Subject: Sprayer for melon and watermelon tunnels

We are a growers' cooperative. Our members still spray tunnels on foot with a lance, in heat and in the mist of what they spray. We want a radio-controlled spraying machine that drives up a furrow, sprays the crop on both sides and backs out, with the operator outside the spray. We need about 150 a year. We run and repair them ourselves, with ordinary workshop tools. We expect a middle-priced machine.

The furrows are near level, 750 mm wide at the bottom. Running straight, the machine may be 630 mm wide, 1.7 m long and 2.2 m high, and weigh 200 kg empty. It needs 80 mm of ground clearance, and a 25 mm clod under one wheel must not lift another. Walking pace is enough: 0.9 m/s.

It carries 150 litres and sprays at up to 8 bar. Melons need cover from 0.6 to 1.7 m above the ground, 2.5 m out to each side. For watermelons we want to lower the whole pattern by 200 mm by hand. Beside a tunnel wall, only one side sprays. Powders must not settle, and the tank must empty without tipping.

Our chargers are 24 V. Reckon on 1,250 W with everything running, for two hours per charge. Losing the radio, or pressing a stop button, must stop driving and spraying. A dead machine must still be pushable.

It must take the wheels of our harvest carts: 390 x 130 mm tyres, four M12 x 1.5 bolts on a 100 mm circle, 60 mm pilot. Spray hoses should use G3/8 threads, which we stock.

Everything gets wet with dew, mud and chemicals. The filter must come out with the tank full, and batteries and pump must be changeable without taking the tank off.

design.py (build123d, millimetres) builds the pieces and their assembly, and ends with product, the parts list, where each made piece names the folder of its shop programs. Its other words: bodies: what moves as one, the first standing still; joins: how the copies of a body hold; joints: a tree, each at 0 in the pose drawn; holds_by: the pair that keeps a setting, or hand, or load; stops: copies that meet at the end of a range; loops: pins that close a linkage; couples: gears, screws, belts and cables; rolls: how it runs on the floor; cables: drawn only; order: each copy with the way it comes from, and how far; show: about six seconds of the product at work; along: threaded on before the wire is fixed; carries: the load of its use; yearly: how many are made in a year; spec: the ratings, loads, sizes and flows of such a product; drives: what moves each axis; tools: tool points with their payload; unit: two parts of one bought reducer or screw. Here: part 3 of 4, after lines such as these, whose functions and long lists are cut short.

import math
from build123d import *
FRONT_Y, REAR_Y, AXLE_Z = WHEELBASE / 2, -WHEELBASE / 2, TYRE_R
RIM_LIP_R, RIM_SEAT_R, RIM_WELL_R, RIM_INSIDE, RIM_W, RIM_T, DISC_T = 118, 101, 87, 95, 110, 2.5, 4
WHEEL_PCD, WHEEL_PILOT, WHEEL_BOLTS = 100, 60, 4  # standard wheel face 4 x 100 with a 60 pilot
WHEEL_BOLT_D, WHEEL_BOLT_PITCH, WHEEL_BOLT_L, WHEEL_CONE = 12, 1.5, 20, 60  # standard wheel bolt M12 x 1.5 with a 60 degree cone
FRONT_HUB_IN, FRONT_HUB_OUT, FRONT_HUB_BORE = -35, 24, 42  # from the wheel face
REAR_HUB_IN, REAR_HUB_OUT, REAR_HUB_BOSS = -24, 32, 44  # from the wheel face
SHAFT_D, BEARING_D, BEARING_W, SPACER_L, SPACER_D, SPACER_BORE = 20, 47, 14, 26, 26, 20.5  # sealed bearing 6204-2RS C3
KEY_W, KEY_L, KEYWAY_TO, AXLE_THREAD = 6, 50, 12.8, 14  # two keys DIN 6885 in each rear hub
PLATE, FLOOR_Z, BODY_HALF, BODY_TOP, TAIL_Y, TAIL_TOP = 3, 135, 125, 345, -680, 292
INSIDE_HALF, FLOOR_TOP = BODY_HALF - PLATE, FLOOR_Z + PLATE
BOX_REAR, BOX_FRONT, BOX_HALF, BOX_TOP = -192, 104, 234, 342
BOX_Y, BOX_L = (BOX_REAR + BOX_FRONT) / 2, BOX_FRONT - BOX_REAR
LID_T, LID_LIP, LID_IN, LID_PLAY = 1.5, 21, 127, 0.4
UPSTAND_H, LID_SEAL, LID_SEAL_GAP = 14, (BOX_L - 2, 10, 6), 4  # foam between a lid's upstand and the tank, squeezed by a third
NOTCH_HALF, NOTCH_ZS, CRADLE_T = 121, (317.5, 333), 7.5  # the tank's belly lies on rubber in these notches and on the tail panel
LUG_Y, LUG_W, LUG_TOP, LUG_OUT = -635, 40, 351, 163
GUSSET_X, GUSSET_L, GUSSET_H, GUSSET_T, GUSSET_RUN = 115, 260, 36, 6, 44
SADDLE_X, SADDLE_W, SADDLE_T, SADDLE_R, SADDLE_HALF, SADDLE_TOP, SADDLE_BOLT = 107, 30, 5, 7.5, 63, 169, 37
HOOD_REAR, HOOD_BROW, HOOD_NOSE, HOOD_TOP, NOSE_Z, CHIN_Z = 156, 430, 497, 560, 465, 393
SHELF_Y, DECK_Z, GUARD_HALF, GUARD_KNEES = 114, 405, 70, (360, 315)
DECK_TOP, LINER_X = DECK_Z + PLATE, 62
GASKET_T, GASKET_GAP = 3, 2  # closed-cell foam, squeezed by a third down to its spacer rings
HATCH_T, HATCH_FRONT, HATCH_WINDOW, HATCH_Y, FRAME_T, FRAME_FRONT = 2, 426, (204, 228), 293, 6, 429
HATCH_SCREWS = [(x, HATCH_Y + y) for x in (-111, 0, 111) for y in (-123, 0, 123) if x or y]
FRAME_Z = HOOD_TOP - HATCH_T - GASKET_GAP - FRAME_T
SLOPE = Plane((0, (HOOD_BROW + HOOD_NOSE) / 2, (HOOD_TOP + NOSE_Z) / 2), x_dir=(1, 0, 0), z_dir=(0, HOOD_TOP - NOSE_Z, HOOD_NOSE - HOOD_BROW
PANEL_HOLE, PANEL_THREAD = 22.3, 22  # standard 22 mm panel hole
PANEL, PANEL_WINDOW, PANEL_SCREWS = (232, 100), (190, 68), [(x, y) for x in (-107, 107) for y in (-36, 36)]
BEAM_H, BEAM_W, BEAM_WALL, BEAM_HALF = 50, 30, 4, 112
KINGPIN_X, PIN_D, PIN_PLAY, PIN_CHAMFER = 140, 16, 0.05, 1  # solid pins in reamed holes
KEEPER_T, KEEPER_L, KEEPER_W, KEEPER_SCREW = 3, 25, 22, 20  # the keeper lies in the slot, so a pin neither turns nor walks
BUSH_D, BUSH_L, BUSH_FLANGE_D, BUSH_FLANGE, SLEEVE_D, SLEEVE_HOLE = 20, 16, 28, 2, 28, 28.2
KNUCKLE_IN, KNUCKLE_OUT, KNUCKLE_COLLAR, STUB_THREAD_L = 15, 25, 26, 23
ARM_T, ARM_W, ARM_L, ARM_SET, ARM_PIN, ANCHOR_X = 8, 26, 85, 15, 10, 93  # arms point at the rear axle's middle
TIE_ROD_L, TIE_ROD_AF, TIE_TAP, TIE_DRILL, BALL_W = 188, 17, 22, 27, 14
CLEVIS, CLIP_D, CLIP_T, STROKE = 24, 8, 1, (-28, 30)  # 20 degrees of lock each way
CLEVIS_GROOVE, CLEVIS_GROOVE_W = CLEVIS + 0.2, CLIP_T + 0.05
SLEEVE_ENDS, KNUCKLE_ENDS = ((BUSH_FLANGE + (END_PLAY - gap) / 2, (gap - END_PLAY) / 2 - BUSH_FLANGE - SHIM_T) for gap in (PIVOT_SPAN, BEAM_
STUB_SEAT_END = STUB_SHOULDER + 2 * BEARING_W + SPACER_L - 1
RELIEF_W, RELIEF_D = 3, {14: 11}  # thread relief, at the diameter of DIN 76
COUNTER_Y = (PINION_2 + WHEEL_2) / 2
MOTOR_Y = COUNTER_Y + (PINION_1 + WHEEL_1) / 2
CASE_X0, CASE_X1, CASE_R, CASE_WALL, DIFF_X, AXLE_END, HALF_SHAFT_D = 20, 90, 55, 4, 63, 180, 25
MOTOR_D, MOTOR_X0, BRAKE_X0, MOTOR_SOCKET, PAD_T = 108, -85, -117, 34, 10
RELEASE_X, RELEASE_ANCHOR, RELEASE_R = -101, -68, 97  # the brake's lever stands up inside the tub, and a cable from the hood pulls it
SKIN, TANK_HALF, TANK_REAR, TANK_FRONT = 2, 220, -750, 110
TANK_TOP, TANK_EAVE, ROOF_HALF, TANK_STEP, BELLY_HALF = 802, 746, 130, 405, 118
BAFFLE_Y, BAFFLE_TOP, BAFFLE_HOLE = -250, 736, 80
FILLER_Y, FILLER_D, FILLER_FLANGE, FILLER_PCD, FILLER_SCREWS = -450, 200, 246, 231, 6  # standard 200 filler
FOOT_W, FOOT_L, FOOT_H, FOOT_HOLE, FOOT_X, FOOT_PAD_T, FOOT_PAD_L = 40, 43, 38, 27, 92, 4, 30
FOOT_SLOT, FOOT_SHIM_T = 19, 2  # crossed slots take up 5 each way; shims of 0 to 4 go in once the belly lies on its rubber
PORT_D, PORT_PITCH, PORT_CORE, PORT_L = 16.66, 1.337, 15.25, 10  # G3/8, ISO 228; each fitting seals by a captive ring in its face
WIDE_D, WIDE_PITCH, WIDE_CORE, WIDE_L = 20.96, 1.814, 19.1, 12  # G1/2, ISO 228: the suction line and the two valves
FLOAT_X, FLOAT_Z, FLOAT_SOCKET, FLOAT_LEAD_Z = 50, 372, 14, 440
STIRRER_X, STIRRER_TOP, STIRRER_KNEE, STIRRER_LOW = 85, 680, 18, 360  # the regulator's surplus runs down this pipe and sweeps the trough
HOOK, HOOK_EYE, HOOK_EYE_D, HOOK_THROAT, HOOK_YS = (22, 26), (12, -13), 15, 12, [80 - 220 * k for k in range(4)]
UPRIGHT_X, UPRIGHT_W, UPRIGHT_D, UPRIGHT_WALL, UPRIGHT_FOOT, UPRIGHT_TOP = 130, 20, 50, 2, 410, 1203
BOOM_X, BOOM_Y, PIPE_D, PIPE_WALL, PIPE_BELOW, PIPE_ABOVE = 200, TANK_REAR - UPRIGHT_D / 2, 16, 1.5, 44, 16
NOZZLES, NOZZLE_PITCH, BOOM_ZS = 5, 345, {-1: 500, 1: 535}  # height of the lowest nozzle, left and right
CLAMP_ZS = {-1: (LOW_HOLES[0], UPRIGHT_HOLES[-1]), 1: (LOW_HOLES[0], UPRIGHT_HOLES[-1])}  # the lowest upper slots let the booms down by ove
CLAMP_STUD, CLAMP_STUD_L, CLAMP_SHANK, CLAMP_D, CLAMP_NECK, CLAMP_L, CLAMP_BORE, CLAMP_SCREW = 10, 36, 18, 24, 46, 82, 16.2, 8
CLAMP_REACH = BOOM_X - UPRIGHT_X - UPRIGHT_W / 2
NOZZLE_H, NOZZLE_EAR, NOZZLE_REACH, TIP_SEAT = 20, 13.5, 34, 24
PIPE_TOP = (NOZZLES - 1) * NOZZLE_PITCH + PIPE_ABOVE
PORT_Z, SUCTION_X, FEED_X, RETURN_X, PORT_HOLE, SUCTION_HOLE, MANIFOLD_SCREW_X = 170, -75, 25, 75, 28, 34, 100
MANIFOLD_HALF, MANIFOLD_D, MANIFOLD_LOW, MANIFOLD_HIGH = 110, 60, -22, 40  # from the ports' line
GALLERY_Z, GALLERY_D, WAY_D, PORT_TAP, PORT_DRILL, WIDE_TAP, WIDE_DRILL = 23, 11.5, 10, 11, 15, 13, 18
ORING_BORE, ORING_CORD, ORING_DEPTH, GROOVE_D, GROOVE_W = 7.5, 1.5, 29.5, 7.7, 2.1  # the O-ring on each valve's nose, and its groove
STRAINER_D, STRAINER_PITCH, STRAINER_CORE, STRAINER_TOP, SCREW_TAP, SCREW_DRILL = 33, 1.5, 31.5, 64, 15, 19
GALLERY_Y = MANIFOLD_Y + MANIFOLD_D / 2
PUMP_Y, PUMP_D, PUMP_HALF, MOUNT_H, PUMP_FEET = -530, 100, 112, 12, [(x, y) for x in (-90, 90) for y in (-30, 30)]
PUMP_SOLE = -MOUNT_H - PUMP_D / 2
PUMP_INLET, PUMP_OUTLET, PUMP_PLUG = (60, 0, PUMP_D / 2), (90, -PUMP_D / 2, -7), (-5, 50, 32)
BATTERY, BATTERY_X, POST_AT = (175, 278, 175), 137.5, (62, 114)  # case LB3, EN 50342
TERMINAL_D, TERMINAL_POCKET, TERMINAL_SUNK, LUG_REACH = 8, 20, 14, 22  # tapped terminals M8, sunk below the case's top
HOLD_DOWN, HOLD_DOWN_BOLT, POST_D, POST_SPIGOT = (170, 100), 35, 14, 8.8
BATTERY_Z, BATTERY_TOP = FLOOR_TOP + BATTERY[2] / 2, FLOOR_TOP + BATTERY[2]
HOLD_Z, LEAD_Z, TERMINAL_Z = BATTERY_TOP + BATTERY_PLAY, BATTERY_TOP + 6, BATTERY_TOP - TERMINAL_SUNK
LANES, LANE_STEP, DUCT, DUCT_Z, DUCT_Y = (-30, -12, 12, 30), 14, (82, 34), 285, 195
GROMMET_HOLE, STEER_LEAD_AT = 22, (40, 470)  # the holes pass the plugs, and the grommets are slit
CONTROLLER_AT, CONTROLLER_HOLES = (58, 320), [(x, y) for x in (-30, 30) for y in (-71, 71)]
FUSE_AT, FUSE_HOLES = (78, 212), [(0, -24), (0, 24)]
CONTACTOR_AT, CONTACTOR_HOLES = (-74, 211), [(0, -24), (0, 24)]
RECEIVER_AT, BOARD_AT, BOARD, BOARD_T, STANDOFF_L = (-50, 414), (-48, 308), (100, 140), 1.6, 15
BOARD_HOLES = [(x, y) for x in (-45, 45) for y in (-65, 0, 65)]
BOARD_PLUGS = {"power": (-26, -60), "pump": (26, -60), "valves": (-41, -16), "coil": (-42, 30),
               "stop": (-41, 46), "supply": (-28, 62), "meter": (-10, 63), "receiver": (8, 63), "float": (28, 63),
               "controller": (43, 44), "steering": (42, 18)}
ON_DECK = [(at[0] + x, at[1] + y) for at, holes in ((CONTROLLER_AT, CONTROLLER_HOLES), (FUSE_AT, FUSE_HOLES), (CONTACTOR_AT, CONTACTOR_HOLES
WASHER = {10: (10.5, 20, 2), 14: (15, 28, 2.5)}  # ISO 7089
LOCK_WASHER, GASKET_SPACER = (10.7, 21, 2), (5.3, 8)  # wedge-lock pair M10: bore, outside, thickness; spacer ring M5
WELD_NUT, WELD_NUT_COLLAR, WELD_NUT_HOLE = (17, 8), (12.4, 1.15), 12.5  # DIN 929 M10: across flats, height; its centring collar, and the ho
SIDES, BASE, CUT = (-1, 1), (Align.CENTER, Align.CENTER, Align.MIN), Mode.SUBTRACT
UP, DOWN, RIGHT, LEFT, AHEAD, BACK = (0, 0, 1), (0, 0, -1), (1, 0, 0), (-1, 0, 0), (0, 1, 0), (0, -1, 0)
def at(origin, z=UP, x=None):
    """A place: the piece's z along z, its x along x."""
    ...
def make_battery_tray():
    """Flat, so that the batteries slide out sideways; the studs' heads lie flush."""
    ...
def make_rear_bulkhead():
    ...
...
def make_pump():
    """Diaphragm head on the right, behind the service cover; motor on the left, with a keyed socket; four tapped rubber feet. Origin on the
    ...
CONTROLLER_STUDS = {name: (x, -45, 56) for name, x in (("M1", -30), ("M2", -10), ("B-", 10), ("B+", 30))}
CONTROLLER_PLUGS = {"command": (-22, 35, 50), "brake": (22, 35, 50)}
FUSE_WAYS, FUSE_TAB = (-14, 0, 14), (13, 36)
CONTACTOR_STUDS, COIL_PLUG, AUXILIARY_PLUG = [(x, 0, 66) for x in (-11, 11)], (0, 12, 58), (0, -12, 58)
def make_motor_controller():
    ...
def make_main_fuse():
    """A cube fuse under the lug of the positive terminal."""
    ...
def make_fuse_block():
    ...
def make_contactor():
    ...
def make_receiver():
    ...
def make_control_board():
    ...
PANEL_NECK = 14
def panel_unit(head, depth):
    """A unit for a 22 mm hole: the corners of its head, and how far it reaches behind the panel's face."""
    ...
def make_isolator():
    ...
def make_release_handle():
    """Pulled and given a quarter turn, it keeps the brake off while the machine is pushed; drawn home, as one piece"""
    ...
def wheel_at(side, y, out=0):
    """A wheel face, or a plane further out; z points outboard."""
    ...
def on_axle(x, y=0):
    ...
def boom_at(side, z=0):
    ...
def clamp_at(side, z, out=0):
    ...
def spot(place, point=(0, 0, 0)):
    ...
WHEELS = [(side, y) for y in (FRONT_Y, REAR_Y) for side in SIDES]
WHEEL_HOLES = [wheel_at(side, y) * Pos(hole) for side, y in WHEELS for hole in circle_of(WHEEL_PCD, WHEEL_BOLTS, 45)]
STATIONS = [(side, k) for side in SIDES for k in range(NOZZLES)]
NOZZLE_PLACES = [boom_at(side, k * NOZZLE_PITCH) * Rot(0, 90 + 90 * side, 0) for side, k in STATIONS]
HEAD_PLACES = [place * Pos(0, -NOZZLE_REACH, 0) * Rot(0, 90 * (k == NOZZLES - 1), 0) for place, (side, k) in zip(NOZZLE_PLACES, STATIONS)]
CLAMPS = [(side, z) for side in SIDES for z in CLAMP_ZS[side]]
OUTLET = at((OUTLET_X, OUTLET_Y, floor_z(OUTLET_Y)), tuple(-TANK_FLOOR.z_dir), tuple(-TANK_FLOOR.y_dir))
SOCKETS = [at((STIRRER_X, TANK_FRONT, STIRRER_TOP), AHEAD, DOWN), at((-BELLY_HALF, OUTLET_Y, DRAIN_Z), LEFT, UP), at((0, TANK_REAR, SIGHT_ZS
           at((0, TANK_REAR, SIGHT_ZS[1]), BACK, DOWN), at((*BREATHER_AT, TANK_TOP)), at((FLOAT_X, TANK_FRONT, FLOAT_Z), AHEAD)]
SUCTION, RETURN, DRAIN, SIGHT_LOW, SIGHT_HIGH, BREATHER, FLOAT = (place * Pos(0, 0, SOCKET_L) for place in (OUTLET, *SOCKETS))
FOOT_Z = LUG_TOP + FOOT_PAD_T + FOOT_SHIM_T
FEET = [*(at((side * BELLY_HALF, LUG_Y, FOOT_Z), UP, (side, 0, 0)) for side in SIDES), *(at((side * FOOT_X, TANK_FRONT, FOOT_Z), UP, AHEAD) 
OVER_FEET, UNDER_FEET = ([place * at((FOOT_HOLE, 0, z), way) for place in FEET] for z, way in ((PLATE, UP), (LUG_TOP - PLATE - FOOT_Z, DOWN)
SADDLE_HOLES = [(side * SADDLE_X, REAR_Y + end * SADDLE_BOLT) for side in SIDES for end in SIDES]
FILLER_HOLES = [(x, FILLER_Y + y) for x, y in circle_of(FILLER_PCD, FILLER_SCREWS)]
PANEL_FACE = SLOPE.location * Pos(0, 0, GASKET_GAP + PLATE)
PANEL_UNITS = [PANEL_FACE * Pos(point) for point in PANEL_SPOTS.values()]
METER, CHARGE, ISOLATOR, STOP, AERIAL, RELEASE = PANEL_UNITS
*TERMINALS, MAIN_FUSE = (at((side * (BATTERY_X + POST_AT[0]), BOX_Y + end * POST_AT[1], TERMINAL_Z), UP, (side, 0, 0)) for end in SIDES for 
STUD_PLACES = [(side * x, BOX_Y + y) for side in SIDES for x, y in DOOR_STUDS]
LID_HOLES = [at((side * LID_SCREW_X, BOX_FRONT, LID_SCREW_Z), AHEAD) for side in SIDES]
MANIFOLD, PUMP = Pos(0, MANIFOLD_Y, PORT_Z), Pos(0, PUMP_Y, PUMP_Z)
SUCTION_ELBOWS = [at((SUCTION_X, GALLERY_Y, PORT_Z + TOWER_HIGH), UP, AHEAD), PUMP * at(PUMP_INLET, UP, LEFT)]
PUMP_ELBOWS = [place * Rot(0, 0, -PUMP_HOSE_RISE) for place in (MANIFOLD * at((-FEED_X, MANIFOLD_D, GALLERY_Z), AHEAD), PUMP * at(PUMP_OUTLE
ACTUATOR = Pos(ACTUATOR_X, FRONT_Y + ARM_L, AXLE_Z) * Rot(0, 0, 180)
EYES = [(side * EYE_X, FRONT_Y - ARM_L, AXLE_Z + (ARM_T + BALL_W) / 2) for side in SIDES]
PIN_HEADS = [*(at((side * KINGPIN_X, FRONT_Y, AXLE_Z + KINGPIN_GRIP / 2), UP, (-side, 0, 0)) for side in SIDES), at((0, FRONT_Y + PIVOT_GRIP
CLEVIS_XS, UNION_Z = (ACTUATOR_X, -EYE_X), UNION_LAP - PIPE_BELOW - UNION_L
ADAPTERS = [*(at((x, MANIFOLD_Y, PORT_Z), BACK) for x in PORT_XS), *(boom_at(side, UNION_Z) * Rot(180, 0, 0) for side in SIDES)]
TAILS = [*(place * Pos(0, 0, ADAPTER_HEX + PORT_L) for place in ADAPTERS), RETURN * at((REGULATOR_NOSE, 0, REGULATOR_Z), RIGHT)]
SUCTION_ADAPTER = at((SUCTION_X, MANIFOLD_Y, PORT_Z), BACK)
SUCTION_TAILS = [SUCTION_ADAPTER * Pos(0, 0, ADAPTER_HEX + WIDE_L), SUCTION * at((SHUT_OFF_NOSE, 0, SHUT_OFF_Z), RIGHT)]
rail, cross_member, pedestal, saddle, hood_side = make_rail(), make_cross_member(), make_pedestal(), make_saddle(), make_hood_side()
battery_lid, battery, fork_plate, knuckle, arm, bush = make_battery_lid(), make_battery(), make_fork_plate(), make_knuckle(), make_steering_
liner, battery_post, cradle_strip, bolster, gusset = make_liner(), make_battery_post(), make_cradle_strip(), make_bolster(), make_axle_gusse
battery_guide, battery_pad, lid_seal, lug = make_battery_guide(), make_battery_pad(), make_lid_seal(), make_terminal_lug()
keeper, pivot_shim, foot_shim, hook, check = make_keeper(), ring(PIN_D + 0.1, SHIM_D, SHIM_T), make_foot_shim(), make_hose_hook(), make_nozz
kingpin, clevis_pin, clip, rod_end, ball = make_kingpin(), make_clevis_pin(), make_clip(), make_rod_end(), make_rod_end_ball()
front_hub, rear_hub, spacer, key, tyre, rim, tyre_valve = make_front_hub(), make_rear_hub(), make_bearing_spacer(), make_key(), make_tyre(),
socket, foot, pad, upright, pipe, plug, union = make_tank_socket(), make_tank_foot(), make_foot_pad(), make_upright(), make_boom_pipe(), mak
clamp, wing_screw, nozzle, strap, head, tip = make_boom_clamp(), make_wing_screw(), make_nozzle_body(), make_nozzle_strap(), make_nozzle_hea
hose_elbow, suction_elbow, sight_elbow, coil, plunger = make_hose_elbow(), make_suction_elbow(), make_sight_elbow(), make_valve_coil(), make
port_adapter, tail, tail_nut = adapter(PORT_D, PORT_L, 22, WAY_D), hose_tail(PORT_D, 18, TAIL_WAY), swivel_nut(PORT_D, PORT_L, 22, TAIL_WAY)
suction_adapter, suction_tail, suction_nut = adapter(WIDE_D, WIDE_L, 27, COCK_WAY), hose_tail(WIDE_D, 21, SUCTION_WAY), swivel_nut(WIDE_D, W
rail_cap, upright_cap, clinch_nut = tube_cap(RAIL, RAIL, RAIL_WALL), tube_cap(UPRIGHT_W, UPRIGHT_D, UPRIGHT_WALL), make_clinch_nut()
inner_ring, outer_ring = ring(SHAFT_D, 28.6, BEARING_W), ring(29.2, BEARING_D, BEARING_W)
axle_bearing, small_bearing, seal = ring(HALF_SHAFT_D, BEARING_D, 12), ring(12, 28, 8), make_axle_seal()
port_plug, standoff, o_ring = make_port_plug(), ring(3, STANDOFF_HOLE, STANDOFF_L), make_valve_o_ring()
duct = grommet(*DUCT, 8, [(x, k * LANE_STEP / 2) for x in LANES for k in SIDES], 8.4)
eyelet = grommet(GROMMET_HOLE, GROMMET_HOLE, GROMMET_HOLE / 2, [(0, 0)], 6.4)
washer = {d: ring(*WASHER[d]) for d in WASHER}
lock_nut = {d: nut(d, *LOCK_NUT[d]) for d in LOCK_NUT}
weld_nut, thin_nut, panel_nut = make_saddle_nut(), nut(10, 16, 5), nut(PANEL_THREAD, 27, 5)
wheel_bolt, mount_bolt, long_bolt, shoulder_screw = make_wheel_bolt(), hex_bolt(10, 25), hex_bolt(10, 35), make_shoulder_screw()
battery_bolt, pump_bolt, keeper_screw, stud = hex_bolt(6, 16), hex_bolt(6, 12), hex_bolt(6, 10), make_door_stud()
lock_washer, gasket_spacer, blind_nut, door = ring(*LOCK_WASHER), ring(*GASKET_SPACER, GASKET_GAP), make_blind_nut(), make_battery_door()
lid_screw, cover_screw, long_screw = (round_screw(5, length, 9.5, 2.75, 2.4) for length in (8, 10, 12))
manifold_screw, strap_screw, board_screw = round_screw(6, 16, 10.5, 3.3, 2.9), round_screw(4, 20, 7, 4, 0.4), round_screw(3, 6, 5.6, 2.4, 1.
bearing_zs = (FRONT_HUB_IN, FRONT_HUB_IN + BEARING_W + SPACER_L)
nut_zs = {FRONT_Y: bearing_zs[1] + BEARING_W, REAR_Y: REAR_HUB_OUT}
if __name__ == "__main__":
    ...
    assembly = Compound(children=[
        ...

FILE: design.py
        *[at((x, y, SADDLE_TOP - SADDLE_T), DOWN) * weld_nut for x, y in SADDLE_HOLES],  # Saddle nut
        *[Pos(side * GUSSET_X - GUSSET_T / 2, REAR_Y, FLOOR_Z) * gusset for side in SIDES],  # Axle gusset
        Pos(0, BOX_Y, 0) * make_battery_tray(),  # Battery tray-1
        *[Pos(0, BOX_Y + end * HOLD_DOWN_BOLT, FLOOR_TOP) * battery_post for end in SIDES],  # Battery post
        Pos(0, BOX_REAR, 0) * make_rear_bulkhead(),  # Rear bulkhead-1
        Pos(0, BOX_FRONT - PLATE, 0) * make_front_bulkhead(),  # Front bulkhead-1
        *[Pos(0, y + PLATE / 2, z) * cradle_strip for y, z in zip((TAIL_Y, BOX_REAR, BOX_FRONT - PLATE), (TAIL_TOP, *NOTCH_ZS))],  # Cradle strip
        *[Pos(x, 0, 0) * hood_side for x in (-BODY_HALF, INSIDE_HALF)],  # Hood side
        *[Pos(side * LINER_X - PLATE / 2, 0, 0) * liner for side in SIDES],  # Liner
        make_hood_back(),  # Hood back-1
        make_hood_nose(),  # Hood nose-1
        *[SLOPE.location * at((x, y, -PLATE), DOWN) * clinch_nut for x, y in PANEL_SCREWS],  # Nose nut
        SLOPE.location * make_panel_gasket(),  # Panel gasket-1
        PANEL_FACE * Pos(0, 0, -PLATE) * make_control_panel(),  # Control panel-1
        *[PANEL_FACE * Pos(hole) * long_screw for hole in PANEL_SCREWS],  # Panel screw
        Pos(0, 0, DECK_Z) * make_deck(),  # Deck-1
        Pos(0, 0, FRAME_Z) * make_hatch_frame(),  # Hatch frame-1
        Pos(0, 0, FRAME_Z + FRAME_T) * make_hatch_gasket(),  # Hatch gasket-1
        *[Pos(x, y, FRAME_Z + FRAME_T) * gasket_spacer for x, y in HATCH_SCREWS],  # Gasket spacer
        Pos(0, 0, HOOD_TOP - HATCH_T) * make_hatch(),  # Hatch-1
        *[Pos(x, y, HOOD_TOP) * cover_screw for x, y in HATCH_SCREWS],  # Hatch screw
        *[at((side * LID_IN, BOX_Y, BODY_TOP), UP, (side, 0, 0)) * battery_lid for side in SIDES],  # Battery lid
        *[at((side * (BELLY_HALF + LID_SEAL_GAP), BOX_Y, BODY_TOP + UPSTAND_H - LID_SEAL[1] / 2), (-side, 0, 0)) * lid_seal for side in SIDES],  # Lid seal
        *[place * at((0, 0, -PLATE), DOWN) * clinch_nut for place in LID_HOLES],  # Lid nut
        *[place * Pos(0, 0, LID_PLAY + LID_T) * lid_screw for place in LID_HOLES],  # Lid screw
        *[at((0, BOX_Y, 0), UP, (side, 0, 0)) * door for side in SIDES],  # Battery door
        *[at((x, y, FLOOR_TOP), DOWN) * stud for x, y in STUD_PLACES],  # Door stud
        *[at((x, y, FLOOR_Z - PLATE), DOWN) * lock_nut[6] for x, y in STUD_PLACES],  # Door nut
        # front axle
        Pos(0, FRONT_Y, AXLE_Z) * make_axle_beam(),  # Axle beam-1
        at((0, FRONT_Y + SLEEVE_ENDS[0], AXLE_Z), AHEAD) * make_pivot_sleeve(),  # Pivot sleeve-1
        *[at((side * KINGPIN_X, FRONT_Y, AXLE_Z + end * BEAM_H / 2), (0, 0, end), (side, 0, 0)) * fork_plate for end in SIDES for side in SIDES],  # Fork plate
        *[at((side * KINGPIN_X, FRONT_Y, AXLE_Z), (side, 0, 0), UP) * knuckle for side in SIDES],  # Knuckle
        *[at((side * KINGPIN_X, FRONT_Y - BEAM_W / 2, AXLE_Z), (0, 0, -side), (side, 0, 0)) * arm for side in SIDES],  # Steering arm
        at((-KINGPIN_X, FRONT_Y + BEAM_W / 2, AXLE_Z), DOWN, LEFT) * arm,  # Steering arm-3
        at((ANCHOR_X, FRONT_Y + BEAM_W / 2, AXLE_Z)) * arm,  # Steering arm-4
        *[at((side * KINGPIN_X, FRONT_Y, AXLE_Z + z), (0, 0, end)) * bush for side in SIDES for end, z in zip(SIDES, KNUCKLE_ENDS)],  # Bush
        *[at((0, FRONT_Y + y, AXLE_Z), (0, end, 0)) * bush for end, y in zip(SIDES, SLEEVE_ENDS)],  # Bush
        *[Pos(side * KINGPIN_X, FRONT_Y, AXLE_Z + KNUCKLE_ENDS[1] + BUSH_FLANGE) * pivot_shim for side in SIDES],  # Pivot shim
        at((0, FRONT_Y + SLEEVE_ENDS[1] + BUSH_FLANGE, AXLE_Z), AHEAD) * pivot_shim,  # Pivot shim-3
        *[place * kingpin for place in PIN_HEADS[:2]],  # Kingpin
        PIN_HEADS[2] * make_pivot_pin(),  # Pivot pin-1
        *[place * keeper for place in PIN_HEADS],  # Keeper
        *[place * Pos(KEEPER_SCREW, 0, KEEPER_T) * keeper_screw for place in PIN_HEADS],  # Keeper screw
        at((0, *EYES[0][1:]), RIGHT) * make_tie_rod(),  # Tie rod-1
        *[at((side * TIE_ROD_L / 2, *EYES[0][1:]), (side, 0, 0)) * thin_nut for side in SIDES],  # Jam nut
        *[at(eye, UP, (-side, 0, 0)) * rod_end for side, eye in zip(SIDES, EYES)],  # Rod end
        *[Pos(eye) * ball for eye in EYES],  # Rod end ball
        *[Pos(x, y, z + BALL_W / 2) * long_bolt for x, y, z in EYES],  # Eye bolt
        *[at((x, y, AXLE_Z - ARM_T / 2), DOWN) * lock_nut[10] for x, y, z in EYES],  # Eye nut
        ACTUATOR * make_actuator_case(),  # Actuator case-1
        ACTUATOR * make_actuator_rod(),  # Actuator rod-1
        *[at((x, FRONT_Y + ARM_L, AXLE_Z + CLEVIS / 2), DOWN) * clevis_pin for x in CLEVIS_XS],  # Clevis pin

        *[at((x, FRONT_Y + ARM_L, AXLE_Z + CLEVIS / 2 - CLEVIS_GROOVE), DOWN, (-math.copysign(1, x), 0, 0)) * clip for x in CLEVIS_XS],  # Clip
        # hubs and wheels
        *[wheel_at(side, FRONT_Y) * front_hub for side in SIDES],  # Front hub
        *[wheel_at(side, FRONT_Y, z) * inner_ring for side in SIDES for z in bearing_zs],  # Bearing inner ring
        *[wheel_at(side, FRONT_Y, z) * outer_ring for side in SIDES for z in bearing_zs],  # Bearing outer ring
        *[wheel_at(side, FRONT_Y, FRONT_HUB_IN + BEARING_W) * spacer for side in SIDES],  # Bearing spacer
        *[wheel_at(side, REAR_Y) * rear_hub for side in SIDES],  # Rear hub
        *[wheel_at(side, REAR_Y, (REAR_HUB_IN + REAR_HUB_OUT) / 2) * Rot(0, 0, turn) * key for side in SIDES for turn in (0, 180)],  # Key
        *[wheel_at(side, y, nut_zs[y]) * washer[14] for side, y in WHEELS],  # Axle washer
        *[wheel_at(side, y, nut_zs[y] + WASHER[14][2]) * lock_nut[14] for side, y in WHEELS],  # Axle nut
        *[wheel_at(side, y, DISC_T / 2) * tyre for side, y in WHEELS],  # Tyre
        *[wheel_at(side, y, DISC_T / 2) * rim for side, y in WHEELS],  # Rim
        *[wheel_at(side, y, DISC_T / 2) * tyre_valve for side, y in WHEELS],  # Tyre valve
        *[place * wheel_bolt for place in WHEEL_HOLES],  # Wheel bolt
        # transaxle
        Pos(0, REAR_Y, AXLE_Z) * make_transaxle_case(),  # Transaxle case-1
        wheel_at(-1, REAR_Y) * make_left_half_shaft(),  # Left half shaft-1
        wheel_at(1, REAR_Y) * make_right_half_shaft(),  # Right half shaft-1
        on_axle(DIFF_X) * make_differential(),  # Differential-1
        on_axle(0, COUNTER_Y) * make_countershaft(),  # Countershaft-1
        Pos(0, REAR_Y + MOTOR_Y, AXLE_Z) * make_motor_stator(),  # Motor stator-1
        on_axle(0, MOTOR_Y) * make_motor_rotor(),  # Motor rotor-1
        on_axle(0, MOTOR_Y) * make_motor_brake(),  # Motor brake-1
        *[on_axle(x) * axle_bearing for x in AXLE_BEARING_XS],  # Axle bearing
        *[at((side * (AXLE_END - 1), REAR_Y, AXLE_Z), (-side, 0, 0)) * seal for side in SIDES],  # Axle seal
        *[on_axle(x, y) * small_bearing for y, xs in ((COUNTER_Y, COUNTER_BEARING_XS), (MOTOR_Y, ROTOR_BEARING_XS)) for x in xs],  # Gear bearing
        *[Pos(x, y, SADDLE_TOP + PAD_T) * lock_washer for x, y in SADDLE_HOLES],  # Lock washer
        *[Pos(x, y, SADDLE_TOP + PAD_T + LOCK_WASHER[2]) * mount_bolt for x, y in SADDLE_HOLES],  # Mount bolt
        # manifold and pump
        MANIFOLD * make_manifold(),  # Manifold-1
        *[at((side * MANIFOLD_SCREW_X, TAIL_Y, PORT_Z), BACK) * manifold_screw for side in SIDES],  # Manifold screw
        *[place * port_adapter for place in ADAPTERS],  # Port adapter
        *[place * tail for place in TAILS],  # Hose tail
        *[place * tail_nut for place in TAILS],  # Swivel nut
        SUCTION_ADAPTER * suction_adapter,  # Suction adapter-1
        *[place * suction_tail for place in SUCTION_TAILS],  # Suction tail
        *[place * suction_nut for place in SUCTION_TAILS],  # Suction nut
        *[Pos(side * FEED_X, GALLERY_Y, PORT_Z + MANIFOLD_HIGH) * coil for side in SIDES],  # Valve coil
        *[Pos(side * FEED_X, GALLERY_Y, PORT_Z + MANIFOLD_HIGH) * plunger for side in SIDES],  # Valve plunger
        *[Pos(side * FEED_X, GALLERY_Y, PORT_Z + MANIFOLD_HIGH - ORING_DEPTH) * o_ring for side in SIDES],  # Valve O-ring
        *[MANIFOLD * place * port_plug for place in (at((RETURN_X, MANIFOLD_D / 2, MANIFOLD_HIGH)), at((MANIFOLD_HALF, MANIFOLD_D / 2, GALLERY_Z), RIGHT))],  # Port plug
        at((SUCTION_X, GALLERY_Y, PORT_Z + MANIFOLD_LOW), DOWN) * make_strainer(),  # Strainer-1
        *[place * hose_elbow for place in PUMP_ELBOWS],  # Hose elbow
        *[place * suction_elbow for place in SUCTION_ELBOWS],  # Suction elbow
        PUMP * make_pump(),  # Pump-1
        *[at((x, PUMP_Y + y, FLOOR_Z), DOWN) * pump_bolt for x, y in PUMP_FEET],  # Pump bolt
        # electrics
        *[at((side * BATTERY_X, BOX_Y, FLOOR_TOP), UP, (side, 0, 0)) * battery for side in SIDES],  # Battery
        *[at((side * BATTERY_X, BOX_Y + end * (BOX_L / 2 - PLATE), BATTERY_Z), (0, -end, 0)) * battery_guide for end in SIDES for side in SIDES],  # Battery guide
        *[at((side * (BOX_HALF - PLATE), BOX_Y, BATTERY_Z), (-side, 0, 0)) * battery_pad for side in SIDES],  # Battery pad
        Pos(0, BOX_Y, HOLD_Z) * make_hold_down(),  # Hold-down-1
        *[Pos(0, BOX_Y + end * HOLD_DOWN_BOLT, HOLD_Z + PLATE) * battery_bolt for end in SIDES],  # Battery bolt
        *[place * lug for place in TERMINALS],  # Terminal lug
        MAIN_FUSE * make_main_fuse(),  # Main fuse-1
        *[at((0, y, DUCT_Z), AHEAD) * duct for y in (BOX_REAR, BOX_FRONT - PLATE)],  # Cable entry
        Pos(0, DUCT_Y, DECK_Z) * duct,  # Cable entry-3
        Pos(*STEER_LEAD_AT, DECK_Z) * eyelet,  # Grommet-1
        at((FLOAT_X, HOOD_REAR, FLOAT_LEAD_Z), AHEAD) * eyelet,  # Grommet-2
        Pos(*CONTROLLER_AT, DECK_TOP) * make_motor_controller(),  # Motor controller-1
        Pos(*FUSE_AT, DECK_TOP) * make_fuse_block(),  # Fuse block-1
        Pos(*CONTACTOR_AT, DECK_TOP) * make_contactor(),  # Contactor-1
        *[at((x, y, DECK_Z), DOWN) * clinch_nut for x, y in ON_DECK],  # Deck nut
        *[Pos(x, y, DECK_TOP + 4) * cover_screw for x, y in ON_DECK],  # Deck screw
        Pos(*RECEIVER_AT, DECK_TOP) * make_receiver(),  # Receiver-1
        *[Pos(*BOARD_AT, DECK_Z) * Pos(hole) * standoff for hole in BOARD_HOLES],  # Standoff
        Pos(*BOARD_AT, DECK_Z + STANDOFF_L) * make_control_board(),  # Control board-1
        *[Pos(*BOARD_AT, DECK_Z + STANDOFF_L + BOARD_T) * Pos(hole) * board_screw for hole in BOARD_HOLES],  # Board screw
        METER * panel_unit([(15, 0), (15, 4, 1), (0, 4)], 26),  # Voltmeter-1
        CHARGE * panel_unit([(15, 0), (15, 3), (12, 3), (12, 8, 2), (0, 8)], 26),  # Charge socket-1
        ISOLATOR * make_isolator(),  # Isolator-1
        STOP * panel_unit([(15, 0), (15, 8), (9, 8), (9, 14), (20, 14), (20, 24, 7), (0, 24)], 40),  # Stop button-1
        AERIAL * panel_unit([(18, 0), (16, 16, 5), (0, 16)], 18),  # Aerial-1
        RELEASE * make_release_handle(),  # Release handle-1
        *[place * at((0, 0, -PLATE), DOWN) * panel_nut for place in PANEL_UNITS],  # Panel nut
        *[SLOPE.location * Pos(hole) * gasket_spacer for hole in PANEL_SCREWS],  # Gasket spacer
        # tank
        make_tank_shell(),  # Tank shell-1
        make_tank_belly(),  # Tank belly-1
        Pos(0, TANK_FRONT - SKIN, 0) * make_tank_front(),  # Tank front-1
        Pos(0, TANK_REAR, 0) * make_tank_rear(),  # Tank rear-1
        Pos(0, BAFFLE_Y, 0) * make_baffle(),  # Baffle-1
        *[place * socket for place in SOCKETS],  # Tank socket
        OUTLET * make_outlet_socket(),  # Outlet socket-1
        Pos(STIRRER_X, 0, 0) * make_stirrer_pipe(),  # Stirrer pipe-1
        *[at((BELLY_HALF, y, TANK_STEP), BACK) * hook for y in HOOK_YS],  # Hose hook
        *[place * foot for place in FEET],  # Tank foot
        *[place * Pos(FOOT_HOLE, 0, -FOOT_SHIM_T) * foot_shim for place in FEET],  # Foot shim
        *[place * Pos(FOOT_HOLE, 0, LUG_TOP - FOOT_Z) * pad for place in FEET],  # Foot pad
        *[place * washer[10] for place in UNDER_FEET + OVER_FEET],  # Mount washer
        *[place * Pos(0, 0, WASHER[10][2]) * long_bolt for place in UNDER_FEET],  # Foot bolt
        *[place * Pos(0, 0, WASHER[10][2]) * lock_nut[10] for place in OVER_FEET],  # Foot nut
        *[at((x, y, TANK_TOP - SKIN), DOWN) * blind_nut for x, y in FILLER_HOLES],  # Blind nut
        Pos(0, FILLER_Y, TANK_TOP) * make_filler_gasket(),  # Filler gasket-1
        *[Pos(x, y, TANK_TOP) * gasket_spacer for x, y in FILLER_HOLES],  # Gasket spacer
        Pos(0, FILLER_Y, TANK_TOP + GASKET_GAP) * make_filler_ring(),  # Filler ring-1
        *[Pos(x, y, TANK_TOP + GASKET_GAP + 4) * long_screw for x, y in FILLER_HOLES],  # Filler screw
        Pos(0, FILLER_Y, TANK_TOP + GASKET_GAP + 4) * make_filler_basket(),  # Filler basket-1
        Pos(0, FILLER_Y, TANK_TOP + GASKET_GAP + 20) * make_filler_lid(),  # Filler lid-1
        SUCTION * make_suction_cock(),  # Suction cock-1
        SUCTION * Pos(0, 0, SHUT_OFF_Z) * make_suction_lever(),  # Suction lever-1
        RETURN * make_regulator(),  # Regulator-1
        RETURN * at((-REGULATOR_HALF, 0, REGULATOR_Z), LEFT, UP) * make_gauge(),  # Gauge-1
        *[place * sight_elbow for place in (SIGHT_LOW, SIGHT_HIGH)],  # Sight elbow
        DRAIN * make_drain_cock(),  # Drain cock-1
        DRAIN * Pos(0, 0, COCK_Z) * make_drain_lever(),  # Drain lever-1
        BREATHER * make_breather(),  # Breather-1
        FLOAT * make_float_switch(),  # Float switch-1
        # booms
        *[at((side * UPRIGHT_X, BOOM_Y, UPRIGHT_FOOT), UP, (side, 0, 0)) * upright for side in SIDES],  # Upright
        *[Pos(side * UPRIGHT_X, BOOM_Y, UPRIGHT_TOP) * upright_cap for side in SIDES],  # Upright cap
        *[clamp_at(side, z) * clamp for side, z in CLAMPS],  # Boom clamp
        *[clamp_at(side, z, CLAMP_REACH + PIPE_D / 2 + 20) * wing_screw for side, z in CLAMPS],  # Wing screw
        *[clamp_at(side, z, -UPRIGHT_W) * Rot(180, 0, 0) * washer[10] for side, z in CLAMPS],  # Clamp washer
        *[clamp_at(side, z, -UPRIGHT_W - WASHER[10][2]) * Rot(180, 0, 0) * lock_nut[10] for side, z in CLAMPS],  # Clamp nut
        *[boom_at(side) * pipe for side in SIDES],  # Boom pipe
        *[boom_at(side, PIPE_TOP) * plug for side in SIDES],  # Boom plug
        *[boom_at(side, UNION_Z) * union for side in SIDES],  # Boom union
        *[place * nozzle for place in NOZZLE_PLACES],  # Nozzle body
        *[place * check for place in NOZZLE_PLACES],  # Nozzle check
        *[place * strap for place in NOZZLE_PLACES],  # Nozzle strap
        *[place * at((side * NOZZLE_EAR, 11, 0), AHEAD) * strap_screw for place in NOZZLE_PLACES for side in SIDES],  # Strap screw
        *[place * head for place in HEAD_PLACES],  # Nozzle head
        *[place * at((0, 0, end * TIP_SEAT), (0, 0, end)) * tip for place in HEAD_PLACES for end in SIDES],  # Nozzle tip
    ])


# ================================================================ the product
RED, STEEL, ZINC, BLACK, RUBBER, HOSE = "#d9381f paint", "stainless steel", "zinc steel", "black plastic", "black rubber", "#23273a rubber"
FILM = "#e6e9f2 plastic"  # the tank's folded sheets leave the works with their white protective film on
S235, S355, INOX = "mild steel S235", "structural steel S355", "stainless steel 304"
TRANSAXLE = "transaxle: 32:1 spur gearbox with differential, motor 24 V 800 W 1600 rpm with Hall sensor, spring brake 4 Nm with release lever and interlock contact, keyed sockets"
WHEEL = "pneumatic wheel 390 x 130 on a rim 8 x 3.75, 4 x 100"
WHEEL_BEARING = "BEARING 6204-2RS C3"
STEERING = "self-locking linear actuator 24 V 1500 N 18 mm/s, stroke 60, with potentiometer and end switches, keyed socket, IP65"
VALVE = "pilot-operated cartridge solenoid valve G1/2, seat 6, 24 V 12 W, opens from 0.5 to 16 bar, normally closed"
NOZZLE = "rollover nozzle body for 16 pipe, with anti-drip check 0.7 bar, O-ring, brass inserts and detent"
COCK, SHUT_OFF = "brass ball valve G3/8 with hose spigot", "stainless angle ball valve G1/2 with swivel stud"
TAIL, SUCTION_TAIL = "crimped hose tail for 10 bore with swivel nut G3/8", "crimped hose tail for 13 bore with swivel nut G1/2"
PUMP_UNIT, ROD_END = "diaphragm pump 24 V 400 W, 18 L/min at 5 bar, 16 at 8 bar, FKM seals, rubber feet, keyed socket", "stainless rod end SA10 M10, ISO 12240-4"


def made(material, finish, *names, **more):
    return {name: {"folder": name.lower().replace(" ", "_").replace("-", "_"), "material": material, "finish": finish, **more} for name in names}


def unit(name, material, finish, grams, *threads):
    return {"bought": name, "material": material, "finish": finish, "grams": grams, **({"threads": list(threads)} if threads else {})}


def standard(name, finish=ZINC):
    return {"bought": name, "finish": finish}


def thread(male, d, pitch, start, end):
    """Ends are points, or heights on the z axis."""
    start, end = ([0, 0, p] if isinstance(p, (int, float)) else list(p) for p in (start, end))
    return {"male": male, "d": d, "pitch": pitch, "from": start, "to": end}


def copies(name, *numbers):
    return [f"{name}-{n}" for n in numbers]


def every(name, last, first=1):
    return copies(name, *range(first, last + 1))


def pairs(firsts, seconds, kind):
    return [[a, b, kind] for a in firsts for b in seconds]


def each(firsts, seconds, kind):
    return [[a, b, kind] for a, b in zip(firsts, seconds)]


def put(names, way=None, travel=0):
    return {"put": [names] if isinstance(names, str) else names, **({"from": list(way), "travel": travel} if way else {})}


def put_by(names, *path):
    return {**put(names), "path": [list(move) for move in path]}


def group(name, *steps):
    return {"group": name, "steps": list(steps)}


def outward(place, sign=1):
    return tuple(Plane(place).z_dir * sign)


def lead(d, *corners, finish=RUBBER, end_on="frame", bend=5):
    """A cable or hose along straight runs, with bends of up to so many diameters' radius."""
    points = [Vector(c) for c in corners]
    runs = [b - a for a, b in zip(points, points[1:])]
    through = [(points[0], runs[0])]
    for k, (point, a, b) in enumerate(zip(points[1:], runs, runs[1:])):
        room = min(a.length * (0.98 if k == 0 else 0.49), b.length * (0.98 if k == len(runs) - 2 else 0.49))
        setback = min(bend * d * math.tan(math.radians(a.get_angle(b)) / 2), room)
        through += [(point - a.normalized() * setback, a), (point + b.normalized() * setback, b)]
    through.append((points[-1], runs[-1]))
    bodies = ["frame"] * (len(through) - 1) + [end_on]
    return {"d": d, "finish": finish, "through": [[body, list(p), list(way.normalized())] for body, (p, way) in zip(bodies, through)]}


def hose(start, points, end, start_on="frame", d=14):
    """A hose that hangs through the points from one tail to another."""
    line = [Vector(p) for p in (tail_end(start), *points, tail_end(end))]
    ways = [Vector(outward(start)), *((b - a).normalized() + (c - b).normalized() for a, b, c in zip(line, line[1:], line[2:])), Vector(outward(end, -1))]
    bodies = [start_on] + ["frame"] * (len(line) - 1)
    return {"d": d, "finish": HOSE, "through": [[body, list(p), list(way.normalized())] for body, p, way in zip(bodies, line, ways)]}


def tail_end(place, beyond=0):
    return spot(place, (0, 0, TAIL_L + beyond))


def arch(d, elbows, reach, height, lead_out):
    """A hose between two elbows: it leaves each of them straight."""
    first, last = ([spot(place, (reach + run, 0, height)) for run in (0, lead_out)] for place in elbows)
    return lead(d, *first, *last[::-1], finish=HOSE)


def on_deck(origin, point):
    return origin[0] + point[0], origin[1] + point[1], DECK_TOP + point[2]


def over(point, z):
    return point[0], point[1], z


def lane(column, upper, rise, until):
    """Corners from over the deck's cable entry, down through it and back along the battery bay."""
    x, step = LANES[column], LANE_STEP / 2 * (1 if upper else -1)
    return (x, DUCT_Y - step, rise), (x, DUCT_Y - step, DUCT_Z + step), (x, until, DUCT_Z + step)


def to_board(name, rise, header=0):
    pad = (BOARD_AT[0] + BOARD_PLUGS[name][0], BOARD_AT[1] + BOARD_PLUGS[name][1], DECK_Z + STANDOFF_L + BOARD_T + header)
    return pad, over(pad, rise)


def post(place):
    """Where a lead leaves a battery's lug."""
    return spot(place, (-LUG_REACH, 0, LEAD_Z - TERMINAL_Z))


STUD = {name: on_deck(CONTROLLER_AT, p) for name, p in (CONTROLLER_STUDS | CONTROLLER_PLUGS).items()}
FUSE_IN, FUSE_OUT = ({name: on_deck(FUSE_AT, (x, end * FUSE_TAB[0], FUSE_TAB[1])) for name, x in zip(("charge", "logic", "power"), FUSE_WAYS)} for end in SIDES)
LOAD_STUD, LINE_STUD = (on_deck(CONTACTOR_AT, p) for p in CONTACTOR_STUDS[::-1])
COIL, RECEIVER = on_deck(CONTACTOR_AT, COIL_PLUG), on_deck(RECEIVER_AT, (0, 0, 20))
AUXILIARY, BRAKE_LOOP = on_deck(CONTACTOR_AT, AUXILIARY_PLUG), spot(Pos(-7, 0, 0), STUD["brake"])
MOTOR_BOX_Y, VALVE_PLUGS = REAR_Y + MOTOR_Y + MOTOR_SOCKET, [Pos(side * FEED_X, GALLERY_Y, PORT_Z + MANIFOLD_HIGH) for side in SIDES]
RELEASE_LINE, HOOK_X, HOOK_Z = (REAR_Y + MOTOR_Y, AXLE_Z + RELEASE_R), BELLY_HALF + HOOK_EYE[0], TANK_STEP + HOOK_EYE[1]
PLUS, SIGNAL = "red rubber", "grey rubber"
G38, G12 = thread(True, PORT_D, PORT_PITCH, 0, -PORT_L), thread(True, WIDE_D, WIDE_PITCH, 0, -WIDE_L)
M8 = thread(True, TERMINAL_D, 1.25, 0, -10)
M22 = thread(True, PANEL_THREAD, 1.5, 0, -PANEL_NECK)
HANDS = {-1: "left", 1: "right"}
HEAD_NAMES = [f"{HANDS[side]} nozzle {k + 1}" for side, k in STATIONS]
TOP_NOZZLES = [HEAD_NAMES[NOZZLES - 1], HEAD_NAMES[-1]]
LOW_NOZZLES = [name for name in HEAD_NAMES if name not in TOP_NOZZLES]


def wheel_copies(n):
    return [f"Tyre-{n}", f"Rim-{n}", f"Tyre valve-{n}"]


def wheel_bolts(n):
    return every("Wheel bolt", WHEEL_BOLTS * n, WHEEL_BOLTS * (n - 1) + 1)


def boom_travel(side):
    """Down and up until a nozzle meets a clamp: 281 in all on either side."""
    gap = (NOZZLE_H + CLAMP_D) / 2
    return [CLAMP_ZS[side][1] + gap - BOOM_ZS[side] - 2 * NOZZLE_PITCH, CLAMP_ZS[side][0] - gap - BOOM_ZS[side]]


def boom_copies(n):
    last = NOZZLES * n
    return [f"Boom pipe-{n}", f"Boom plug-{n}", f"Boom union-{n}", *(f"{name}-{3 + n}" for name in ("Port adapter", "Hose tail", "Swivel nut")),
            *(copy for name in ("Nozzle body", "Nozzle check", "Nozzle strap") for copy in every(name, last, last - 4)), *every("Strap screw", 2 * last, 2 * last - 9)]


def boom_steps(n, side):
    """A boom is built on the bench, with its clamps threaded on before the nozzles."""
    stations = range(NOZZLES * n - 4, NOZZLES * n + 1)
    steps = [put(f"Boom pipe-{n}"), put(f"Boom plug-{n}", UP, 30), put(f"Boom union-{n}", DOWN, 30), put(f"Port adapter-{3 + n}", DOWN, 30),
             put(f"Boom clamp-{2 * n - 1}", UP, 1400), put(f"Boom clamp-{2 * n}", UP, 1100), put(copies("Wing screw", 2 * n - 1, 2 * n), (side, 0, 0), 40)]
    steps += [put([f"Nozzle body-{k}", f"Nozzle check-{k}", f"Nozzle head-{k}"], BACK, 40) for k in stations]
    steps += [put(copies("Nozzle strap", *stations), AHEAD, 40), put(every("Strap screw", 2 * stations[-1], 2 * stations[0] - 1), AHEAD, 40)]
    steps += [put(f"Nozzle tip-{2 * k - (end < 0)}", outward(HEAD_PLACES[k - 1], end), 16) for k in stations for end in SIDES]
    return [group(f"{HANDS[side]} boom", *steps), put(f"@{HANDS[side]} boom", (side, 0, 0), 160)]


def front_corner_steps(n, side):
    out, inner, outer = (side, 0, 0), 2 * n - 1, 2 * n
    arms = [put(f"Steering arm-{n}", BACK, 40)] + [put("Steering arm-3", AHEAD, 40)] * (side < 0)
    return [group(f"{HANDS[side]} knuckle", put(f"Knuckle-{n}"), *arms, put(f"Bush-{inner}", DOWN, 30), put(f"Bush-{outer}", UP, 30)),
            put(f"@{HANDS[side]} knuckle", out, 150), put(f"Pivot shim-{n}", out, 150), put(f"Kingpin-{n}", UP, 110),
            put_by(f"Keeper-{n}", (-side * 6, 0, 0), (0, 0, 20), (side * 160, 0, 0)), put_by(f"Keeper screw-{n}", (0, 0, 30), (side * 160, 0, 0))]


def front_hub_steps(n, side):
    out, inner, outer = (side, 0, 0), 2 * n - 1, 2 * n
    return [group(f"{HANDS[side]} hub", put(f"Front hub-{n}"), put([f"Bearing inner ring-{inner}", f"Bearing outer ring-{inner}"], (-side, 0, 0), 30),
                  put(f"Bearing spacer-{n}", out, 60), put([f"Bearing inner ring-{outer}", f"Bearing outer ring-{outer}"], out, 30)),
            put(f"@{HANDS[side]} hub", out, 120)]


def wheel_steps(n, side):
    out = (side, 0, 0)
    return [put(f"Axle washer-{n}", out, 60), put(f"Axle nut-{n}", out, 60), put(wheel_copies(n), out, 200), put(wheel_bolts(n), out, 100)]


TRANSAXLE_COPIES = ["Transaxle case-1", "Left half shaft-1", "Right half shaft-1", "Differential-1", "Countershaft-1", "Motor stator-1", "Motor rotor-1",
                    "Motor brake-1", *every("Axle bearing", 4), *every("Axle seal", 2), *every("Gear bearing", 4)]
PANEL_COPIES = ["Voltmeter-1", "Charge socket-1", "Isolator-1", "Stop button-1", "Aerial-1", "Release handle-1"]
RAILS, HOOD_SIDES, BULKHEADS, PEDESTALS = every("Rail", 2), every("Hood side", 2), ["Rear bulkhead-1", "Front bulkhead-1"], every("Pedestal", 2)
TUBS, TANK_ENDS = ["Left tub-1", "Right tub-1"], ["Tank front-1", "Tank rear-1"]
NUMBERED_SIDES = list(zip((1, 2), SIDES))

product = {
    "name": "Greenhouse furrow sprayer",
    "yearly": 150,
    "pieces": {
        **made(S235, RED, "Rail", "Cross member", "Bolster", "Left tub", "Right tub", "Tail panel", "Battery tray", "Battery door", "Battery post", "Battery lid",
               "Rear bulkhead", "Front bulkhead", "Hood side", "Liner", "Hood back", "Hood nose", "Deck", "Hatch frame", "Hatch", "Hold-down",
               "Service cover", "Control panel"),
        **made(S355, RED, "Pedestal", "Saddle", "Axle gusset"), **made(S355, "black paint", "Axle beam", "Pivot sleeve", "Fork plate", "Steering arm"),
        **made(S355, "black paint", "Knuckle", threads=[thread(True, AXLE_THREAD, 2, STUB_SEAT_END + RELIEF_W, STUB_SEAT_END + STUB_THREAD_L)]),
        **made("stainless steel 420", STEEL, "Kingpin", "Pivot pin"),
        **made("steel C45", ZINC, "Front hub", "Rear hub"), **made("free-cutting steel 11SMnPb30", ZINC, "Tie rod", "Bearing spacer"),
        **made(INOX, FILM, "Tank shell", "Tank belly"),
        **made(INOX, STEEL, "Tank front", "Tank rear", "Baffle", "Tank socket", "Outlet socket", "Stirrer pipe", "Hose hook", "Tank foot", "Foot shim", "Keeper",
               "Upright", "Boom pipe", "Boom plug"),
        **made("stainless steel 303", STEEL, "Boom clamp", "Clevis pin"), **made("brass C360", "brass", "Boom union"),
        **made("rubber EPDM", RUBBER, "Foot pad"), **made("foam", RUBBER, "Hatch gasket", "Panel gasket", "Filler gasket"),  # closed-cell EPDM foam
        "Battery pad": unit("self-adhesive closed-cell foam pad 100 x 30 x 9", "foam", RUBBER, 4),
        "Lid seal": unit("self-adhesive closed-cell EPDM foam strip 10 x 6, 294 long", "foam", RUBBER, 3),
        "Battery guide": unit("flat strip 30 x 5 on 0.5 adhesive tape, 150 long", "PVC", BLACK, 32),
        **made("acetal (POM)", BLACK, "Manifold"), **made("FR4", "green plastic", "Control board"),
        "Tyre": unit(WHEEL, "rubber", "#26262a rubber", 2300), "Rim": unit(WHEEL, "steel", "#c9ced4 paint", 2200), "Tyre valve": unit(WHEEL, "rubber", RUBBER, 10),
        "Transaxle case": unit(TRANSAXLE, "aluminium", "aluminium", 3400), "Differential": unit(TRANSAXLE, "steel", "steel", 1300),
        "Left half shaft": unit(TRANSAXLE, "steel", "steel", 1050, thread(True, AXLE_THREAD, 2, REAR_HUB_OUT - 1 + RELIEF_W, REAR_HUB_OUT - 1 + STUB_THREAD_L)),

        "Right half shaft": unit(TRANSAXLE, "steel", "steel", 600, thread(True, AXLE_THREAD, 2, REAR_HUB_OUT - 1 + RELIEF_W, REAR_HUB_OUT - 1 + STUB_THREAD_L)),
        "Countershaft": unit(TRANSAXLE, "steel", "steel", 600), "Motor stator": unit(TRANSAXLE, "steel", "black paint", 4200),
        "Motor rotor": unit(TRANSAXLE, "steel", "copper", 2600), "Motor brake": unit(TRANSAXLE, "steel", "dark grey paint", 900),
        "Axle bearing": unit(TRANSAXLE, "steel", "steel", 80), "Gear bearing": unit(TRANSAXLE, "steel", "steel", 22), "Axle seal": unit(TRANSAXLE, "rubber NBR", RUBBER, 12),
        "Actuator case": unit(STEERING, "aluminium", "aluminium", 900), "Actuator rod": unit(STEERING, "stainless steel", STEEL, 250),
        "Rod end": unit(ROD_END, "stainless steel", STEEL, 45, thread(True, 10, 1.5, (18, 0, 0), (48, 0, 0))),
        "Rod end ball": unit(ROD_END, "stainless steel", STEEL, 15),
        "Bush": unit("flanged sintered bronze bush 16 x 20 x 18", "sintered bronze", "bronze", 18),
        "Pivot shim": unit("shim ring DIN 988 16 x 22 x 1, of a set from 0.3 to 1.8", "steel", "steel", 1.4),
        "Key": unit("parallel key DIN 6885 A 6 x 6 x 50", "steel", "steel", 14),
        "Bearing inner ring": unit(WHEEL_BEARING, "steel", "steel", 36), "Bearing outer ring": unit(WHEEL_BEARING, "steel", "steel", 70),
        "Pump": unit(PUMP_UNIT, "PP-GF30", "black paint", 5200, thread(False, WIDE_D, WIDE_PITCH, PUMP_INLET, spot(Pos(PUMP_INLET), (0, 0, -WIDE_TAP))),
                     thread(False, PORT_D, PORT_PITCH, PUMP_OUTLET, spot(Pos(PUMP_OUTLET), (0, PORT_TAP, 0))),
                     *(thread(False, 6, 1, (x, y, PUMP_SOLE), (x, y, PUMP_SOLE + MOUNT_H - 1)) for x, y in PUMP_FEET)),
        "Valve coil": unit(VALVE, "stainless steel", BLACK, 280, thread(True, WIDE_D, WIDE_PITCH, 0, -PORT_L)), "Valve plunger": unit(VALVE, "stainless steel", STEEL, 15),
        "Valve O-ring": {**standard(f"ORING {ORING_BORE}x{ORING_CORD}", RUBBER), "material": "rubber FKM"},
        "Regulator": unit("pressure relief regulator G3/8 with swivel stud and gauge port, 2 to 8 bar, 30 L/min", "brass", "brass", 380, G38,
                          thread(True, PORT_D, PORT_PITCH, (REGULATOR_NOSE, 0, REGULATOR_Z), (REGULATOR_NOSE - PORT_L, 0, REGULATOR_Z)),
                          thread(False, PORT_D, PORT_PITCH, (-REGULATOR_HALF, 0, REGULATOR_Z), (PORT_TAP - REGULATOR_HALF, 0, REGULATOR_Z))),
        "Gauge": unit("glycerine gauge 50, 0 to 16 bar, bottom stem G3/8", "stainless steel", STEEL, 160, G38),
        "Strainer": unit("cartridge strainer M33 x 1.5, 50 mesh", "stainless steel", STEEL, 190, thread(True, STRAINER_D, STRAINER_PITCH, 0, -PORT_L)),
        "Suction cock": unit(SHUT_OFF, "stainless steel", STEEL, 230, G12, thread(True, WIDE_D, WIDE_PITCH, (SHUT_OFF_NOSE, 0, SHUT_OFF_Z), (SHUT_OFF_NOSE - WIDE_L, 0, SHUT_OFF_Z))),
        "Suction lever": unit(SHUT_OFF, "stainless steel", STEEL, 45),
        "Port adapter": unit("male adapter G3/8 with 60 degree cone", "stainless steel", STEEL, 40, G38, thread(True, PORT_D, PORT_PITCH, ADAPTER_HEX + PORT_L, ADAPTER_HEX)),
        "Suction adapter": unit("male adapter G1/2 with 60 degree cone", "stainless steel", STEEL, 70, G12, thread(True, WIDE_D, WIDE_PITCH, ADAPTER_HEX + WIDE_L, ADAPTER_HEX)),
        "Hose tail": unit(TAIL, "stainless steel", STEEL, 35), "Swivel nut": unit(TAIL, "stainless steel", STEEL, 25, thread(False, PORT_D, PORT_PITCH, 1 - PORT_L, 2)),
        "Suction tail": unit(SUCTION_TAIL, "stainless steel", STEEL, 45), "Suction nut": unit(SUCTION_TAIL, "stainless steel", STEEL, 40, thread(False, WIDE_D, WIDE_PITCH, 1 - WIDE_L, 2)),
        "Hose elbow": unit("crimped swivel hose elbow G3/8 for 10 bore", "stainless steel", STEEL, 85, G38),
        "Suction elbow": unit("crimped swivel hose elbow G1/2 for 13 bore", "stainless steel", STEEL, 130, G12),
        "Sight elbow": unit("push-in swivel elbow G3/8 for 8 tube", "stainless steel", STEEL, 45, G38),
        "Port plug": unit("hexagon plug G3/8", "stainless steel", STEEL, 35, G38),
        "Drain cock": unit(COCK, "brass", "brass", 190, G38), "Drain lever": unit(COCK, "stainless steel", "#b8301c plastic", 35),
        "Breather": unit("tank breather G3/8", "stainless steel", STEEL, 50, G38),
        "Float switch": unit("side float switch G3/8, reed 24 V 0.1 A, keyed socket", "PP", "white plastic", 25, G38),
        "Filler ring": unit("threaded filler ring 200", "PP", "white plastic", 160, thread(False, FILLER_D, 4, 20, 4)),
        "Filler lid": unit("vented screw lid 200", "PP", "white plastic", 210, thread(True, FILLER_D, 4, 0, -14)),
        "Filler basket": unit("filler basket 200", "PP", "white plastic", 170),
        "Nozzle body": unit(NOZZLE, "PA6-GF30", BLACK, 22, *(thread(False, 4, 0.7, (side * NOZZLE_EAR, -0.5, 0), (side * NOZZLE_EAR, -12, 0)) for side in SIDES)),
        "Nozzle head": unit(NOZZLE, "PA6-GF30", BLACK, 16, *(thread(True, 13.16, 1.337, end * TIP_SEAT, end * 13) for end in SIDES)),
        "Nozzle check": unit(NOZZLE, "acetal (POM)", BLACK, 1),
        "Nozzle strap": unit("pipe strap 16 of a nozzle body", "PA6-GF30", BLACK, 8),
        "Nozzle tip": unit("hollow cone tip in a cap nut G1/4, 0.9 L/min at 5 bar", "stainless steel", STEEL, 12, thread(False, 13.16, 1.337, -9, 0)),
        "Wing screw": unit("wing screw DIN 316 M8 x 20 A2", "stainless steel", STEEL, 25, thread(True, CLAMP_SCREW, 1.25, 0, -20)),
        "Rail cap": unit("ribbed tube plug 40 x 40", "LDPE", BLACK, 8), "Upright cap": unit("ribbed tube plug 50 x 20", "LDPE", "light grey plastic", 6),
        "Battery": unit("LiFePO4 battery 12.8 V 100 Ah in case LB3, with BMS protection 100 A and thermistor, terminals M8", "ABS", "dark grey plastic", 10500,
                        *(thread(False, TERMINAL_D, 1.25, *((POST_AT[0], end * POST_AT[1], BATTERY[2] - TERMINAL_SUNK - depth) for depth in (0, 13))) for end in SIDES)),
        "Terminal lug": unit("angled cable lug 10 mm2 with captive bolt M8 and insulating boot", "brass", RUBBER, 35, M8),
        "Motor controller": unit("reversing DC motor controller 24 V 60 A, limit set to 55 A, ramps 1.5 s, with brake output and open-brake inhibit", "aluminium", "aluminium", 750),
        "Main fuse": unit("cube fuse 80 A 58 V with lug, insulated bolt M8 and boot", "brass", "red plastic", 70, M8),
        "Fuse block": unit("fuse block 32 V, three separate blade fuses 15 A, 3 A and 30 A", "PA6", BLACK, 60), "Contactor": unit("contactor 24 V 100 A, coil 0.3 A, with auxiliary NO contact 5 A", "PA6", BLACK, 300),
        "Receiver": unit("radio receiver 2.4 GHz 5 V, 8 channels, with failsafe", "ABS", BLACK, 30),
        "Voltmeter": unit("panel voltmeter 22 mm, 8 to 60 V", "PC", BLACK, 20, M22), "Charge socket": unit("charge socket 22 mm, 24 V 10 A, with cap", "PA6", BLACK, 30, M22),
        "Isolator": unit("battery isolator switch 22 mm, 24 V 100 A", "PA6", "red plastic", 90, M22),
        "Stop button": unit("latching emergency stop button 22 mm, NC, 24 V 3 A", "PA6", "red plastic", 50, M22),
        "Aerial": unit("puck aerial 2.4 GHz, 22 mm stud", "ABS", BLACK, 30, M22),
        "Release handle": unit("twist-lock pull handle 22 mm for a Bowden cable", "PA6", BLACK, 90, M22),
        "Panel nut": unit("panel nut M22 x 1.5", "PA6", BLACK, 3, thread(False, PANEL_THREAD, 1.5, 0, 5)),
        "Cradle strip": unit("edge profile 9 x 15.5 for 3 mm plate, 228 long", "rubber EPDM", RUBBER, 30),
        "Cable entry": unit("slit grommet for 8 made-up cables, IP54", "rubber EPDM", RUBBER, 20), "Grommet": unit("slit cable grommet 6 x 22", "rubber EPDM", RUBBER, 3),
        "Saddle nut": unit("weld nut DIN 929 M10", S235, RED, 10, thread(False, 10, 1.5, -WELD_NUT_COLLAR[1], WELD_NUT[1])),
        "Blind nut": unit("closed-end weld nut M5 A2", INOX, STEEL, 3.5, thread(False, 5, 0.8, -0.9, 6)),
        "Lock washer": unit("wedge-lock washer pair M10, 10.7 x 21 x 2", "steel", ZINC, 4), "Gasket spacer": unit("spacer ring 5.3 x 8 x 2", "stainless steel", STEEL, 0.4),
        "Wheel bolt": unit("wheel bolt M12 x 1.5 x 20, 60 degree cone", "steel", ZINC, 48, thread(True, WHEEL_BOLT_D, WHEEL_BOLT_PITCH, 0, -WHEEL_BOLT_L)),
        "Shoulder screw": unit("shoulder screw DIN 923 M5 x 2.5 A2", "stainless steel", STEEL, 3.5, thread(True, 5, 0.8, 0, -7)),
        "Mount bolt": standard("ISO4017 M10x25"), "Foot bolt": standard("ISO4017 M10x35", STEEL), "Eye bolt": standard("ISO4017 M10x35"),
        "Battery bolt": standard("ISO4017 M6x16", STEEL), "Pump bolt": standard("ISO4017 M6x12", STEEL), "Keeper screw": standard("ISO4017 M6x10"),
        "Cover screw": standard("ISO7380 M5x10", STEEL), "Panel screw": standard("ISO7380 M5x12", STEEL),
        "Hatch screw": standard("ISO7380 M5x10", STEEL), "Lid screw": standard("ISO7380 M5x8", STEEL), "Deck screw": standard("ISO7380 M5x10", STEEL),
        "Filler screw": standard("ISO7380 M5x12", STEEL), "Manifold screw": standard("ISO7380 M6x16", STEEL), "Strap screw": standard("ISO4762 M4x20", STEEL),
        "Board screw": standard("ISO7045 M3x6"), "Standoff": standard("STANDOFF M3x15"), "Clip": standard("DIN6799 8", STEEL),
        "Axle washer": standard("ISO7089 M14"), "Mount washer": standard("ISO7089 M10", STEEL), "Clamp washer": standard("ISO7089 M10", STEEL),
        "Axle nut": standard("ISO7040 M14"), "Eye nut": standard("ISO7040 M10"), "Clamp nut": standard("ISO7040 M10", STEEL),
        "Jam nut": standard("ISO4035 M10"), "Foot nut": standard("ISO7040 M10", STEEL), "Door nut": standard("ISO7040 M6", STEEL),
        "Door stud": standard("STUD M6x15"), "Lid nut": standard("CLINCH M5"), "Deck nut": standard("CLINCH M5"),
        "Nose nut": standard("CLINCH M5"), "Cover nut": standard("CLINCH M5"),
    },
